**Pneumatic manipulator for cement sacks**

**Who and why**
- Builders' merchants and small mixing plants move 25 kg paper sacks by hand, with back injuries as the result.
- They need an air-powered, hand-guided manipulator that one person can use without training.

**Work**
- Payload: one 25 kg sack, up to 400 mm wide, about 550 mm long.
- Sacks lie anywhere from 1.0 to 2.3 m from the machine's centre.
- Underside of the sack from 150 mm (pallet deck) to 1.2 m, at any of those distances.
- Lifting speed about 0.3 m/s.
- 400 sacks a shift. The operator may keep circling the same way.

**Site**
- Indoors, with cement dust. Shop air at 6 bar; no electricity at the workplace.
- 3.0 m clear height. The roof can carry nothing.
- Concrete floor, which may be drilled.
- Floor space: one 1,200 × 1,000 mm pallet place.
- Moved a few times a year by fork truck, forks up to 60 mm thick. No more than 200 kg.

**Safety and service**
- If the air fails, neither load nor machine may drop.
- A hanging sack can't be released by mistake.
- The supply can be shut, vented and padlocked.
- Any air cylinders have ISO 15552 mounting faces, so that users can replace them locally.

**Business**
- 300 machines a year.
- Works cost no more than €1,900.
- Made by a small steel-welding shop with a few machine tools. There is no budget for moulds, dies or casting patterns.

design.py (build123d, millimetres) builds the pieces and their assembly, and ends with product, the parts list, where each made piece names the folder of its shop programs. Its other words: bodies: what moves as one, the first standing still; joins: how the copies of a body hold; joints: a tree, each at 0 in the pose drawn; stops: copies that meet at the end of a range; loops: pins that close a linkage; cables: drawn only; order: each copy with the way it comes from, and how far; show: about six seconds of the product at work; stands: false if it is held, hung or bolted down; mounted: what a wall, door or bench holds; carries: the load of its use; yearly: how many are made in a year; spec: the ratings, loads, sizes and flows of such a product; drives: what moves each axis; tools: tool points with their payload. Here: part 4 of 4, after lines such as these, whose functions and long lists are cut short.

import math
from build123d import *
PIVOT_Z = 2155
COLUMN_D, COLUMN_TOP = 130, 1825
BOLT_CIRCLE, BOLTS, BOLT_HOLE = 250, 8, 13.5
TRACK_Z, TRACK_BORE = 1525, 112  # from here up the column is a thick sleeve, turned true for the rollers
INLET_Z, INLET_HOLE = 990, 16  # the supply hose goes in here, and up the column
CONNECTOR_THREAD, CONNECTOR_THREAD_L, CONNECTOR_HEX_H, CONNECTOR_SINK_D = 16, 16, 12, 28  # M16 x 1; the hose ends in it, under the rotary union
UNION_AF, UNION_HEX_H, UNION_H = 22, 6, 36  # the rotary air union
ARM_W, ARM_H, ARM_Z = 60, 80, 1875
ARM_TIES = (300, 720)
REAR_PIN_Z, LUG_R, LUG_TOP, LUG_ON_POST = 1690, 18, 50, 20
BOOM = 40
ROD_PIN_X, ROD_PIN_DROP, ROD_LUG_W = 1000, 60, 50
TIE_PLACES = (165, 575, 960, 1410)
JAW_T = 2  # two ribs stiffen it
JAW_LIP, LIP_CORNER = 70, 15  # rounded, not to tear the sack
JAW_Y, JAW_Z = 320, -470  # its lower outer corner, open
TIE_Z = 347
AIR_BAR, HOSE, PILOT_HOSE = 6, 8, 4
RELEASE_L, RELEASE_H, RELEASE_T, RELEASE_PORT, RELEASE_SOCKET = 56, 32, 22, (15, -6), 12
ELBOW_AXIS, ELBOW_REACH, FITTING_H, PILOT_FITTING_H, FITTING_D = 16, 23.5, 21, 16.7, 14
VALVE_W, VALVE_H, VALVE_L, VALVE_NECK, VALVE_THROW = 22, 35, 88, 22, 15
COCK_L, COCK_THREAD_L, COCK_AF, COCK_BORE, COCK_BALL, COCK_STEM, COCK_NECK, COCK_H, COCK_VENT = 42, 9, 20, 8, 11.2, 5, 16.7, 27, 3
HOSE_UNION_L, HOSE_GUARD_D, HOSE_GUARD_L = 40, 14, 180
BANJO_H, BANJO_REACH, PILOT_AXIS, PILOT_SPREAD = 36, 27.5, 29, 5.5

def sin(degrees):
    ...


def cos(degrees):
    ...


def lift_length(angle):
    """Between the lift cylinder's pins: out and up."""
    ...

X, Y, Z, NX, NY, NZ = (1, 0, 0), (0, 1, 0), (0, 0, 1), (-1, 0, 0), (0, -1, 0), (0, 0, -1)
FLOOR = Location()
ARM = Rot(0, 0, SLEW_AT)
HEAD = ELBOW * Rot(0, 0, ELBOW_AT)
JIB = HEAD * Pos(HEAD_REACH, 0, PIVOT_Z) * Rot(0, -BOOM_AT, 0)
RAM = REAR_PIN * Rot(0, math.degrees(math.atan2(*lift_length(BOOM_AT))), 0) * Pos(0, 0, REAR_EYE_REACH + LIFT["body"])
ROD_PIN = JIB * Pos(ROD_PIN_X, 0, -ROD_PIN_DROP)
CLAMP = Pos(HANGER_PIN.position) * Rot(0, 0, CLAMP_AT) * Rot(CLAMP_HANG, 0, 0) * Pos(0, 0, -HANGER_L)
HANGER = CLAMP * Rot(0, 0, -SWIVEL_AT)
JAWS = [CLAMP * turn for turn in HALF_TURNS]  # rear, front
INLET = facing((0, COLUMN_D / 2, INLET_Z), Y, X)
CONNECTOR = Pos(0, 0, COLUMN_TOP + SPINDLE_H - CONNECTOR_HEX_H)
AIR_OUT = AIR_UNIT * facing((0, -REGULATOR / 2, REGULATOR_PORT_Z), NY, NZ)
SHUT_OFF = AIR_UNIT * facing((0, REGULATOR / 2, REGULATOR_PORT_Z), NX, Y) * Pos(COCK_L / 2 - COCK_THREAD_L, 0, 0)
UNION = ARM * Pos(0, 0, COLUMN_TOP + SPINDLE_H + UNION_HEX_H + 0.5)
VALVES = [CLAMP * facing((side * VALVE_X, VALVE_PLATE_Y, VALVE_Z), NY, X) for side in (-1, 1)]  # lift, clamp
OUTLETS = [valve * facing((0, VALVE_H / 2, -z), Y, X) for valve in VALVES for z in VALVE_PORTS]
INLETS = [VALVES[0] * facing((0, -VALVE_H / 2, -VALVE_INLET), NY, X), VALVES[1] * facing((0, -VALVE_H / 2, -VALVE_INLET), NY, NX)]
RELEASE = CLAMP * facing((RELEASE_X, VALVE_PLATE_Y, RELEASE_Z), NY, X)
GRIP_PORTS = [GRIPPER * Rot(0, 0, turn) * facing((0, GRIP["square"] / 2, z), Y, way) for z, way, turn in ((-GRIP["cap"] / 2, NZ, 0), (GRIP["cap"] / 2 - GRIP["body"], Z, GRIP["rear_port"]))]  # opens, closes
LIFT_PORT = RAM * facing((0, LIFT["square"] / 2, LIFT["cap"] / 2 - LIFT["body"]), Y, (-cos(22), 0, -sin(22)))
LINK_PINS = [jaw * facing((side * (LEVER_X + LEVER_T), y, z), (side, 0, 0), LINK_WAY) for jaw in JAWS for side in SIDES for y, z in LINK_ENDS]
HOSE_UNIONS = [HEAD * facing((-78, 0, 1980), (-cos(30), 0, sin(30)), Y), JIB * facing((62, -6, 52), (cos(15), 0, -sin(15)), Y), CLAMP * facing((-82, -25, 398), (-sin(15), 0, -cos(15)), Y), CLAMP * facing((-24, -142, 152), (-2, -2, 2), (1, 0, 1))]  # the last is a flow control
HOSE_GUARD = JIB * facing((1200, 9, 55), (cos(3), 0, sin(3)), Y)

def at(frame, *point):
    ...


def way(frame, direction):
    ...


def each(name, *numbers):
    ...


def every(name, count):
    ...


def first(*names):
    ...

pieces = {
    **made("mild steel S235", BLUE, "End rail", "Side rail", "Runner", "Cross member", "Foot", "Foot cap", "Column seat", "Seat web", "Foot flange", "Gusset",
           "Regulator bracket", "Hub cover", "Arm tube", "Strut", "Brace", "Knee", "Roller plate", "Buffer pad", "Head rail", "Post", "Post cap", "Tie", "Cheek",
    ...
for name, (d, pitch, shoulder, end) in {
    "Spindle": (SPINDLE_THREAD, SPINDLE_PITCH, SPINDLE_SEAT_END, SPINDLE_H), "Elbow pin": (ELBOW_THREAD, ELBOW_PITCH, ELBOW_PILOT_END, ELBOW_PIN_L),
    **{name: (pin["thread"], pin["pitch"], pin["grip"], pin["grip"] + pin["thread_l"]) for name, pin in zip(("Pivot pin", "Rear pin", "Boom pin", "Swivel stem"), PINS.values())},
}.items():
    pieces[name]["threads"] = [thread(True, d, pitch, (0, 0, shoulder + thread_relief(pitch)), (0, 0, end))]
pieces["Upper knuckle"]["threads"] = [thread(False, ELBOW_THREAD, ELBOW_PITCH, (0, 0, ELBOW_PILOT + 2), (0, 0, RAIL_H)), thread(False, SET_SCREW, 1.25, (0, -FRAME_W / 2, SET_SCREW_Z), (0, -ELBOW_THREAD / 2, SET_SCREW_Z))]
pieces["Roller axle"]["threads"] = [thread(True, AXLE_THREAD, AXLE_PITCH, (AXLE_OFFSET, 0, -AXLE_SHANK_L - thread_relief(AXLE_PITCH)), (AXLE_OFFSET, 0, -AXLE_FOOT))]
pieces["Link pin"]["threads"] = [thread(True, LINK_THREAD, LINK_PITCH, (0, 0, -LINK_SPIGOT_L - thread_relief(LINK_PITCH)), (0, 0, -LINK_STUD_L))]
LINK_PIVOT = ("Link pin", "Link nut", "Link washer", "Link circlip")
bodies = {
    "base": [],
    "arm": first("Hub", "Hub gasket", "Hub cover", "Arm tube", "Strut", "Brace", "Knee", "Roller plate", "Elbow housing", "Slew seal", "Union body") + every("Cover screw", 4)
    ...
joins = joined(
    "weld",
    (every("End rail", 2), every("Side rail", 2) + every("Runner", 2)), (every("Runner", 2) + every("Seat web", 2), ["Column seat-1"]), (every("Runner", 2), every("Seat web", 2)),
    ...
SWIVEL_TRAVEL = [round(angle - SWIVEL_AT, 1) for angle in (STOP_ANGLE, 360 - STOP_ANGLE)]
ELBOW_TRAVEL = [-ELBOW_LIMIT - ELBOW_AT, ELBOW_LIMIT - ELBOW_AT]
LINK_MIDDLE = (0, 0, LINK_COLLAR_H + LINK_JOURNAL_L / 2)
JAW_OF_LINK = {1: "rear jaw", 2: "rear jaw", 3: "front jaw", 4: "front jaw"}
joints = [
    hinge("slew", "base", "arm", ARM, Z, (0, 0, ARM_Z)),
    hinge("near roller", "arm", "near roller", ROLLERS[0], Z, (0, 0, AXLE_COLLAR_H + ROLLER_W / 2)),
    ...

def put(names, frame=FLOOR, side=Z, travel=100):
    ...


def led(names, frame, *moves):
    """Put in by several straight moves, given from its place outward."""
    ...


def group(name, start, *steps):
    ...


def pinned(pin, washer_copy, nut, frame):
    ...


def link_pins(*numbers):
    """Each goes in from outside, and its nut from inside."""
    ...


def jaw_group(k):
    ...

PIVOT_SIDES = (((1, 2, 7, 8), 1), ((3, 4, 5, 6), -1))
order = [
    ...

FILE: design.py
    group("front rail", "End rail-1", put("Weld nut-9", side=NY, travel=40)),
    group("base", "Column seat-1", put(every("Weld nut", 4), side=NZ, travel=20), put("Seat web-1", side=NY), put("Seat web-2", side=Y), put("@runner 1", side=X), put("@runner 2", side=NX), put(every("Cross member", 4)), put("Side rail-1", side=X), put("Side rail-2", side=NX),
          put("@front rail", side=NY), put("End rail-2", side=Y), put(every("Foot", 4), side=NZ), put(each("Foot cap", 1, 2), side=NY), put(each("Foot cap", 3, 4), side=Y)),
    {"put": ["@base"]},
    group("column head", "Track sleeve-1", put("Spindle-1", travel=30)),
    group("column", "Foot flange-1", put("Column-1"), put(every("Gusset", 4), travel=1400), put("@column head"), put("Regulator bracket-1", side=Y)),
    put("@column"), put(every("Washer M12", 9), travel=20), put(every("Base bolt", BOLTS) + ["Earth bolt-1"], travel=50),
    group("air unit", "Regulator-1", put("Hose elbow-1", side=NY, travel=20), put(first("Gauge stem", "Gauge case", "Gauge dial", "Gauge pointer"), side=X, travel=20), put(first("Cock", "Cock handle"), side=Y, travel=20), put("Coupling plug-1", side=Y, travel=20)),
    put("Grommet-1", side=Y, travel=20), put("@air unit", side=NZ, travel=55), put("Regulator nut-1", travel=50),
    group("roller bracket", "Roller plate-1", put("Strut-1")),
    group("arm", "Arm tube-1", put("Hub-1", ARM, NX), put("Elbow housing-1", ARM, X), put("Buffer pad-1", ARM, NY), put("Buffer pad-2", ARM, Y), put("Knee-1", side=NZ), put("@roller bracket", side=NZ), put("Brace-1", ARM, NY),
          put("Slew circlip-1", side=NZ, travel=45), put("Slew circlip-2", travel=55), put("Elbow circlip-1", side=NZ, travel=45), put("Elbow circlip-2", travel=45),
          put("Slew cup-1", side=NZ, travel=45), put("Slew cup-2", travel=55), put("Slew cone-1", side=NZ, travel=45), put("Slew seal-1", side=NZ, travel=20),
          put("Elbow cup-1", side=NZ, travel=45), put("Elbow cup-2", travel=45), put("Elbow cone-1", side=NZ, travel=45), put("Elbow seal-1", side=NZ, travel=20),
          put("Elbow spacer-1", travel=150), put("Elbow cone-2", travel=45), put("Elbow collar-1", travel=30), put("Elbow seal-2", travel=20)),
    put("@arm", travel=380), put("Slew spacer-1", travel=70), put("Slew cone-2", travel=55), put("Tab washer-1", travel=40), put("Bearing nut-1", travel=40),
    put("Hose connector-1", travel=45), put(first("Union stem", "Union body"), travel=40),
    put("Hub gasket-1", travel=50), put("Hub cover-1", travel=50), put(every("Cover screw", 4), travel=20),
    put(every("Roller axle", 2), travel=40), put(every("Axle nut", 2), side=NZ, travel=20), put(first("Roller race", "Roller"), travel=40), put(["Roller race-2", "Roller-2"], travel=40), put(every("Circlip", 2), travel=15),
    group("head", "Post-1", put("Post cap-1"), put("Post cap-2", side=NZ), put(every("Head rail", 2), HEAD, NX), put(first("Upper knuckle", "Lower knuckle"), HEAD, NX), put("Tie-1", HEAD, Y),
          put(first("Cheek", "Cylinder lug"), HEAD, Y), put(["Cheek-2", "Cylinder lug-2"], HEAD, NY)),
    put("@head", HEAD, X, 150), put("Elbow pin-1", side=NZ, travel=320), put("Grease nipple-1", side=NZ, travel=15), put("Set screw-1", HEAD, NY, 20), put("Drain screw-1", HEAD, Y, 15),
    put("Buffer-1", ARM, NY, 25), put("Buffer-2", ARM, Y, 25),
    group("boom", "Boom-1", put("Boom eye-1", JIB, NX), put("Boom cap-1", JIB, X), put(first("Rod lug", "Tip lug"), JIB, Y), put(["Rod lug-2", "Tip lug-2"], JIB, NY), put("Hose guide-1", JIB),
          put("Pivot bush-1", JIB, Y, 30), put("Pivot bush-2", JIB, NY, 30)),
    put("@boom", JIB, X), *pinned("Pivot pin-1", "Washer M16-1", "Locknut M16-1", JIB),
    group("lift rod end", first("Lift rod end", "Lift ball"), put("Lift jam nut-1", RAM, NZ, 40)),
    group("lift cylinder", first("Lift cylinder caps", "Lift cylinder barrel", "Lift cylinder rod"), put("Rear eye-1", RAM, NZ, 30), put(every("Eye screw", 4), RAM, NZ, 40),
          put(first("Holding valve", "Breather"), RAM, Y, 20), put("@lift rod end", RAM, Z, 40)),
    led("@lift cylinder", RAM, (0, 0, 20), (120, 0, 0)), *pinned("Rear pin-1", "Washer M12-10", "Locknut M12-1", JIB),
    put(each("Ball spacer", 1, 2), JIB, NZ, 50), *pinned("Boom pin-1", "Washer M12-11", "Locknut M12-2", JIB),
    jaw_group(1), jaw_group(2),
    group("crosshead", "Crosshead tube-1", put("Crosshead boss-1", CLAMP, travel=20), put("Crosshead end-1", CLAMP, X), put("Crosshead end-2", CLAMP, NX), *link_pins(1, 3, 5, 7)),
    *[group(f"link {k}", f"Link-{k}", put(each("Link bush", 2 * k - 1, 2 * k), LINK_PINS[2 * k - 1], NZ, 20)) for k in range(1, 5)],
    group("stem", "Swivel stem-1", put("Stop dowel-1", HANGER, Y, 45)),
    group("swivel", "Swivel cap-1", put("Pivot bush-3", CLAMP, travel=30), put("Stop dowel-2", CLAMP, NZ, 25), put(first("Thrust housing washer", "Thrust balls", "Thrust shaft washer"), CLAMP, NZ, 20),
          put("@stem", CLAMP, NZ, 100), put("Washer M16-2", CLAMP, travel=45), put("Stem nut-1", CLAMP, travel=45)),
    group("lift valve", first("Lift valve", "Lift lever"), put(first("Hose fitting", "Pilot fitting"), CLAMP, Z, 20), put("Branch tee-1", CLAMP, NZ, 20), put(each("Throttle silencer", 1, 2), CLAMP, NZ, 20)),
    group("clamp valve", first("Clamp valve", "Clamp lever"), put(each("Hose fitting", 2, 3), CLAMP, Z, 20), put("Hose elbow-2", CLAMP, NZ, 20), put(each("Throttle silencer", 3, 4), CLAMP, NZ, 20)),
    group("clamp", "Clamp housing-1", put("Bridge-1", CLAMP, NZ, 170), put("Grab bar-1", CLAMP, NY), put("Valve plate-1", CLAMP), put("Hoop-1", CLAMP, NY), put(every("Tube plug", 2), CLAMP, NZ, 20),
          put("Release valve-1", CLAMP, Y, 20), put(every("Valve screw", 2), CLAMP, NY, 15),
          put("@lift valve", CLAMP, Y, 85), led("@clamp valve", VALVES[1], (0, 0, -22.5), (0, -3, 0), (0, -60 * sin(VALVE_THROW), -60 * cos(VALVE_THROW))),
          put("Valve nut-1", CLAMP, NY, 80), led("Valve nut-2", VALVES[1], (0, 0, 20.5), (0, 3.3, 0), (0, 60 * sin(VALVE_THROW), 60 * cos(VALVE_THROW))),
          put(first("Clamp cylinder", "Clamp cylinder rod"), CLAMP), put(every("Cylinder screw", 4), CLAMP, NZ, 40), put("Port elbow-1", CLAMP, X, 20), put("Grip holding valve-1", CLAMP, Y, 20),
          put("Crosshead nut-1", CLAMP, NZ, 45), put("@crosshead", CLAMP, NZ), put("@jaw 1", CLAMP, NZ, 150), put("@jaw 2", CLAMP, NZ, 150),
          put(each("Shaft bolt", 1, 4), CLAMP, X, 30), put(each("Shaft bolt", 2, 3), CLAMP, NX, 30),
          *[led(f"@link {k}", CLAMP, (20 * side, 0, 0), (0, 0, -90), (200 * side, 0, 0)) for k, side in ((1, 1), (2, -1), (3, -1), (4, 1))],
          *[led(each(name, *numbers), CLAMP, (30 * side, 0, 0), (0, 0, -90), (200 * side, 0, 0)) for name in LINK_PIVOT[2:] for numbers, side in PIVOT_SIDES],
          put("Swivel spacer-1", CLAMP, travel=30), put("@swivel", CLAMP, travel=40), put(every("Swivel screw", 4), CLAMP, travel=200), put(first("Hanger rod end", "Hanger ball"), CLAMP, travel=40),
          put("Spring pin-1", HANGER, Y, 25)),
    put("@clamp", JIB, NZ, 60), put(each("Ball spacer", 3, 4), JIB, X, 50), *pinned("Boom pin-2", "Washer M12-12", "Locknut M12-3", JIB),
    put(every("Hose union", 3) + ["Flow control-1"], travel=30),  # they come with the hoses, and hang in them
    {"put": every("Arm tie", len(ARM_TIES)) + every("Boom tie", len(TIE_PLACES)) + ["Clamp tie-1"], "in_place": "tied"},
]


def point(body, frame, place, direction):
    return [body, at(frame, *place), way(frame, direction)]


def hose(d, finish, *through):
    return {"d": d, "finish": finish, "through": list(through)}


def union_end(k, body, side, leaving):
    """A hose that leaves or enters one end of a straight union."""
    return point(body, HOSE_UNIONS[k], (0, 0, side * (HOSE_UNION_L / 2 - 2)), (0, 0, side if leaving else -side))


def on_boom(x, y, d=HOSE):
    return point("boom", JIB, (x, y, (BOOM + d) / 2 + 0.1), X)

def thin_line(side):
    """From the holding valve along the boom and down to the clamp: the pilot line (-1), and the sensing line beside it (+1)."""
    y = side * (PILOT_HOSE / 2 + 0.1)
    return [
        point("lift cylinder", LIFT_PORT, (ELBOW_REACH, side * PILOT_SPREAD, PILOT_AXIS), X), point("head", HEAD, (401 + y, 70 + y, 1950), Z),
        point("boom", JIB, (130, 58 + y, -20), (1, -0.2, 0.7)), point("boom", JIB, (290, 24 + y, 36), (1, -0.15, 0)), *[on_boom(x, PILOT_Y + y, PILOT_HOSE) for x in TIE_PLACES[1:3]],
        *[point("boom", HOSE_GUARD, (y, 0, end * HOSE_GUARD_L / 2), Z) for end in (-1, 1)], point("boom", JIB, (1440, 38 + y, 58), (1, 0.1, -0.2)),
        point("boom", JIB, (1520, 58 + y, 5), (0.2, 0.1, -1)), point("clamp", CLAMP, (8, -65 - y, 520), (-0.2, 0, -1)), point("clamp", CLAMP, (-50, -58 - y, 458), (-1, 0.3, -0.8)),
        point("clamp", CLAMP, (-84, -44 - y, 380), (-0.1, 0, -1)), point("clamp", CLAMP, (-84, -56 - y, 290), (0.1, -0.2, -1)),
    ]


def release_port(side, direction):
    return point("clamp", RELEASE, (side * RELEASE_PORT[0], RELEASE_PORT[1], -RELEASE_T - RELEASE_SOCKET), direction)


ORANGE, SKY = "#f0582a plastic", "#3a8fe0 plastic"
SUPPLY_Y, LIFT_Y, PILOT_Y = -7.5, 1, 9.5  # side by side on the boom
ARM_TOP = ARM_Z + (ARM_H + HOSE) / 2 + 0.1
# Air, 6 bar, in polyurethane hose; there is no electric supply.
#   supply:  coupling plug, cock, filter-regulator with gauge, hose up the column, rotary union, arm, head frame, boom, branch tee, both lever valves
#   up:      lift valve, flow control, blue hose, holding valve, rear port; the rod side blows off through its throttle, which damps the boom
#   down:    the pilot line opens the holding valve, and the air leaves by the lift valve's exhaust throttle
#   hold:    let go, the lift valve centres and vents both lines, so that the holding valve shuts and the boom stops
#   grip:    clamp valve, grip holding valve, closing port; the other side blows off back through the release valve
#   release: clamp valve, release valve, opening port, and from there a pilot line that opens the grip holding valve
#   interlock: the sensing line brings the lift cylinder's pressure to the release valve, which stays shut over RELEASE_BAR. A hanging sack needs 2.9 bar
#            or more, and the empty clamp 1.6, so the jaws open only once the clamp has been set down, and too little air is left to lift it.
cables = [
    hose(HOSE, ORANGE, point("base", AIR_OUT, (ELBOW_REACH, 0, ELBOW_AXIS), X), point("base", INLET, (0, 0, 0), NZ), point("base", FLOOR, (0, 0, INLET_Z + COLUMN_D / 2), Z),
         point("base", FLOOR, (0, 0, TRACK_Z), Z), point("base", CONNECTOR, (0, 0, -CONNECTOR_THREAD_L - 2.5), Z)),
    hose(HOSE, ORANGE, point("arm", UNION, (0, 0, UNION_H), Z), point("arm", ARM, (6, -3, 2010), Z), point("arm", ARM, (-50, 5, 2080), NX), point("arm", ARM, (-108, 15, 2005), NZ),
         point("arm", ARM, (-30, 24, 1930), X), *[point("arm", ARM, (x, 10, ARM_TOP), X) for x in ARM_TIES],
         point("arm", ARM, (1020, 85, 1925), (1, 0.2, 0)),  # from the last tie it lies loose, and trails the back of the head frame to either side
         point("head", HEAD, (15, -85, 1935), (-0.9, 0.1, 0.1)), point("head", HEAD, (-40, -20, 1958), (-0.7, 0.6, 0.4)), union_end(0, "head", -1, False)),
    hose(HOSE, SKY, union_end(0, "head", 1, True), point("head", HEAD, (-178, 0, 2110), Z), point("head", HEAD, (-80, 0, 2250), (1, 0, 0.6)), point("head", HEAD, (140, -3, 2298), X), union_end(1, "boom", -1, False)),
    hose(HOSE, ORANGE, union_end(1, "boom", 1, True), *[on_boom(x, SUPPLY_Y) for x in TIE_PLACES[:3]], point("boom", JIB, (1250, SUPPLY_Y, 30), X), on_boom(TIE_PLACES[3], SUPPLY_Y + 3),
         point("boom", JIB, (1462, -2, 58), (0.6, 0, 1)), point("boom", JIB, (1470, -14, 145), (-0.3, -0.1, 1)), point("boom", JIB, (1405, -16, 194), (-1, 0, -0.1)), point("boom", JIB, (1365, 0, 135), (0.2, 0.2, -1)),
         point("boom", JIB, (1435, 16, 72), (1, 0.1, -0.3)), point("boom", JIB, (1530, 14, 48), (1, 0, -0.3)), point("boom", JIB, (1588, 0, -15), (0.2, -0.1, -1)),
         point("clamp", CLAMP, (-62, 36, 450), (0.5, 0.35, -1)), point("clamp", CLAMP, (-24, 41.6, TIE_Z), NZ), point("clamp", CLAMP, (-34, 48, 150), (-0.3, -0.05, -1)),
         point("clamp", CLAMP, (-70, -20, 50), (-0.4, -1, -0.1)), point("clamp", CLAMP, (-120, -160, 55), NY), point("clamp", INLETS[0], (-ELBOW_REACH, 0, ELBOW_AXIS), X)),
    hose(HOSE, ORANGE, point("clamp", INLETS[0], (ELBOW_REACH, 0, ELBOW_AXIS), X), point("clamp", INLETS[1], (ELBOW_REACH, 0, ELBOW_AXIS), NX)),
    hose(HOSE, SKY, point("lift cylinder", LIFT_PORT, (BANJO_REACH, 0, ELBOW_AXIS), X), point("head", HEAD, (400, 62, 1950), Z), point("boom", JIB, (130, 48, -20), (1, -0.2, 0.7)),
         point("boom", JIB, (290, 14, 38), (1, -0.15, 0)), *[on_boom(x, LIFT_Y) for x in TIE_PLACES[1:3]], point("boom", JIB, (1200, LIFT_Y, 82), X), point("boom", JIB, (1440, 28, 62), (1, 0.1, -0.2)),
         point("boom", JIB, (1520, 48, 5), (0.2, 0.1, -1)), point("clamp", CLAMP, (8, -55, 520), (-0.2, 0, -1)), point("clamp", CLAMP, (-48, -48, 462), (-1, 0.3, -0.8)), union_end(2, "clamp", -1, False)),
    hose(HOSE, SKY, union_end(2, "clamp", 1, True), point("clamp", CLAMP, (-79, -42, 300), (0.15, -0.2, -1)), point("clamp", CLAMP, (-22, -58, 175), (0.55, 0, -1)),
         point("clamp", CLAMP, (10, -85, 113), (0, -1, -0.2)), union_end(3, "clamp", -1, False)),
    hose(HOSE, SKY, union_end(3, "clamp", 1, True), point("clamp", CLAMP, (-57, -182, 167), (-0.6, -1, -0.55)), point("clamp", OUTLETS[0], (0, 0, FITTING_H), NZ)),
    hose(PILOT_HOSE, SKY, *thin_line(-1), point("clamp", CLAMP, (-50, -100, 172), (-0.1, -1, -0.5)), point("clamp", OUTLETS[1], (0, 0, PILOT_FITTING_H), NZ)),
    hose(PILOT_HOSE, SKY, *thin_line(1), point("clamp", CLAMP, (-64, -88, 150), (0.15, -0.3, -1)), point("clamp", CLAMP, (-24, -175, 26), (0.1, -1, -0.1)),
         point("clamp", RELEASE, (-RELEASE_L / 2 - RELEASE_SOCKET, 0, -RELEASE_T / 2), X)),
    hose(HOSE_GUARD_D, "#3b3d33 plastic", *[point("boom", HOSE_GUARD, (0, 0, side * HOSE_GUARD_L / 2), Z) for side in (-1, 1)]),
    hose(HOSE, ORANGE, point("clamp", OUTLETS[2], (0, 0, FITTING_H), Z), point("clamp", CLAMP, (82, -172, 158), (0.3, 1, 0)), point("clamp", CLAMP, (92, -125, 95), NZ),
         point("clamp", CLAMP, (82, -170, 31), (-0.15, -1, 0)), release_port(1, Z)),
    hose(HOSE, ORANGE, release_port(-1, NZ), point("clamp", CLAMP, (52, -140, 36), (0.1, 1, 0.3)), point("clamp", CLAMP, (68, -92, 95), (0.1, 0.3, 1)), point("clamp", CLAMP, (68, -48, 132), (-0.2, 1, 0)),
         point("clamp", CLAMP, (56, -8, 90), (-0.1, 0.3, -1)), point("clamp", GRIP_PORTS[0], (BANJO_REACH, 0, ELBOW_AXIS), NX)),
    hose(HOSE, ORANGE, point("clamp", OUTLETS[3], (0, 0, FITTING_H), Z), point("clamp", CLAMP, (68, -150, 156), Y), point("clamp", CLAMP, (52, -30, 150), Y), point("clamp", CLAMP, (36, 46, 158), (-1, 0.6, 0.4)),
         point("clamp", GRIP_PORTS[1], (BANJO_REACH, 0, ELBOW_AXIS), NX)),
    hose(PILOT_HOSE, ORANGE, point("clamp", GRIP_PORTS[0], (ELBOW_REACH, 0, PILOT_AXIS), X), point("clamp", CLAMP, (48, 56, 135), (-0.6, 0.5, 1)), point("clamp", GRIP_PORTS[1], (ELBOW_REACH, 0, PILOT_AXIS), NX)),
]

PAYLOAD = 25
LIFT_FORCE, GRIP_FORCE, MOVING_SHARE = 3016, 1870, 0.7  # at 6 bar; the share that a moving load may take
LIP_FORCE = 800  # the most that a lip presses, stalled wide open; 500 when shut
GRIP_TORQUE = 115000  # N mm on each jaw: holds the sack by friction alone
LIFT_TORQUE = LIFT_FORCE * (PIVOT_Z - REAR_PIN_Z) * ROD_PIN_X / math.hypot(*lift_length(0)) / 1000  # with the boom level; it falls by a twelfth toward the top


def lifted(angle):
    """The clamp hangs plumb whatever the boom does."""
    return {"lift": angle, "hang.turn": -angle}


product = {
    "name": "Pneumatic sack-handling arm",
    "yearly": 300,
    "pieces": pieces,
    "bodies": bodies,
    "joins": joins,
    "joints": joints,
    "stops": [{"joint": "elbow", "at": angle, "between": ["Post-1", buffer]} for angle, buffer in zip(ELBOW_TRAVEL, every("Buffer", 2))]
    + [{"joint": "swivel", "at": angle, "between": each("Stop dowel", 2, 1)} for angle in SWIVEL_TRAVEL],
    "loops": [{"between": ["lift rod", "boom"], "at": at(ROD_PIN, 0, 0, 0), "axis": way(ROD_PIN, NY)}]
    + [{"between": [f"link {k}", "crosshead"], "at": at(LINK_PINS[2 * k - 2], *LINK_MIDDLE), "axis": way(CLAMP, X)} for k in JAW_OF_LINK],
    "drives": [
        {"joint": "lift", "by": first("Lift cylinder barrel", "Lift cylinder rod"), "rated": round(MOVING_SHARE * LIFT_TORQUE), "peak": round(LIFT_TORQUE), "speed": 12, "brake": True},
        {"joint": "grip", "by": first("Clamp cylinder", "Clamp cylinder rod"), "rated": round(MOVING_SHARE * GRIP_FORCE), "peak": GRIP_FORCE, "speed": 160},
    ],
    "tools": [{"on": "Clamp housing-1", "at": at(CLAMP, 0, 0, JAW_Z + 50), "payload_kg": PAYLOAD}],
    "cables": cables,
    "order": order,
    "show": [
        {"move": {**lifted(-30), "lift lever": -VALVE_THROW}, "seconds": 1.5},
        {"move": {"grip": 140, "clamp lever": 2 * VALVE_THROW, "lift lever": 0}, "seconds": 0.8},
        {"move": {**lifted(20), "elbow": 25, "lift lever": VALVE_THROW}, "seconds": 1.8},
        {"move": {"slew": 90, "elbow": 80, "swivel": -90, "lift lever": 0}, "seconds": 1.8},
        {"move": {**lifted(0), "lift lever": -VALVE_THROW}, "seconds": 1},
        {"move": {"grip": 0, "clamp lever": 0, "lift lever": 0}, "seconds": 0.7},
        {"move": {"slew": 0, "elbow": 0, "swivel": 0}, "seconds": 1.6},
    ],
    "stands": False,
    "mounted": every("Foot", 4),  # by the site's four M16 floor anchors, without which it tips at full reach
    "carries": [{"on": ["Hanger rod end-1"], "newtons": round(9.81 * PAYLOAD)}],  # the sack lies in the jaws, which air holds shut
    "spec": {
        "grams": 156000,
        "loads": [{"in": "Lift cylinder barrel-1", "bar": AIR_BAR}] + [
            {"on": f"Jaw-{k}", "newtons": newtons, "way": way(jaw, direction), "at": at(jaw, 0, JAW_Y - JAW_LIP / 2, JAW_Z + JAW_T)}
            for k, jaw in enumerate(JAWS, 1) for newtons, direction in ((round(9.81 * PAYLOAD / 2), NZ), (LIP_FORCE, Y))],
        "work": [{"drive": "grip", "by": "fluid", "out": f"{side} jaw", "travel": 30, "newtons": GRIP_TORQUE, "rated": GRIP_FORCE} for side in ("rear", "front")],
        "flows": [
            {"of": "air", "bar": AIR_BAR, "in": at(SHUT_OFF, COCK_L / 2 + 22, 0, 0), "out": at(AIR_OUT, ELBOW_REACH - 3, 0, ELBOW_AXIS), "open": {"supply cock": 0}, "shut": {"supply cock": 90}, "bore": 5},
            {"of": "air", "bar": AIR_BAR, "in": at(CONNECTOR, 0, 0, -CONNECTOR_THREAD_L), "out": at(UNION, 0, 0, UNION_H - 3), "bore": 5},
        ],
    },
}
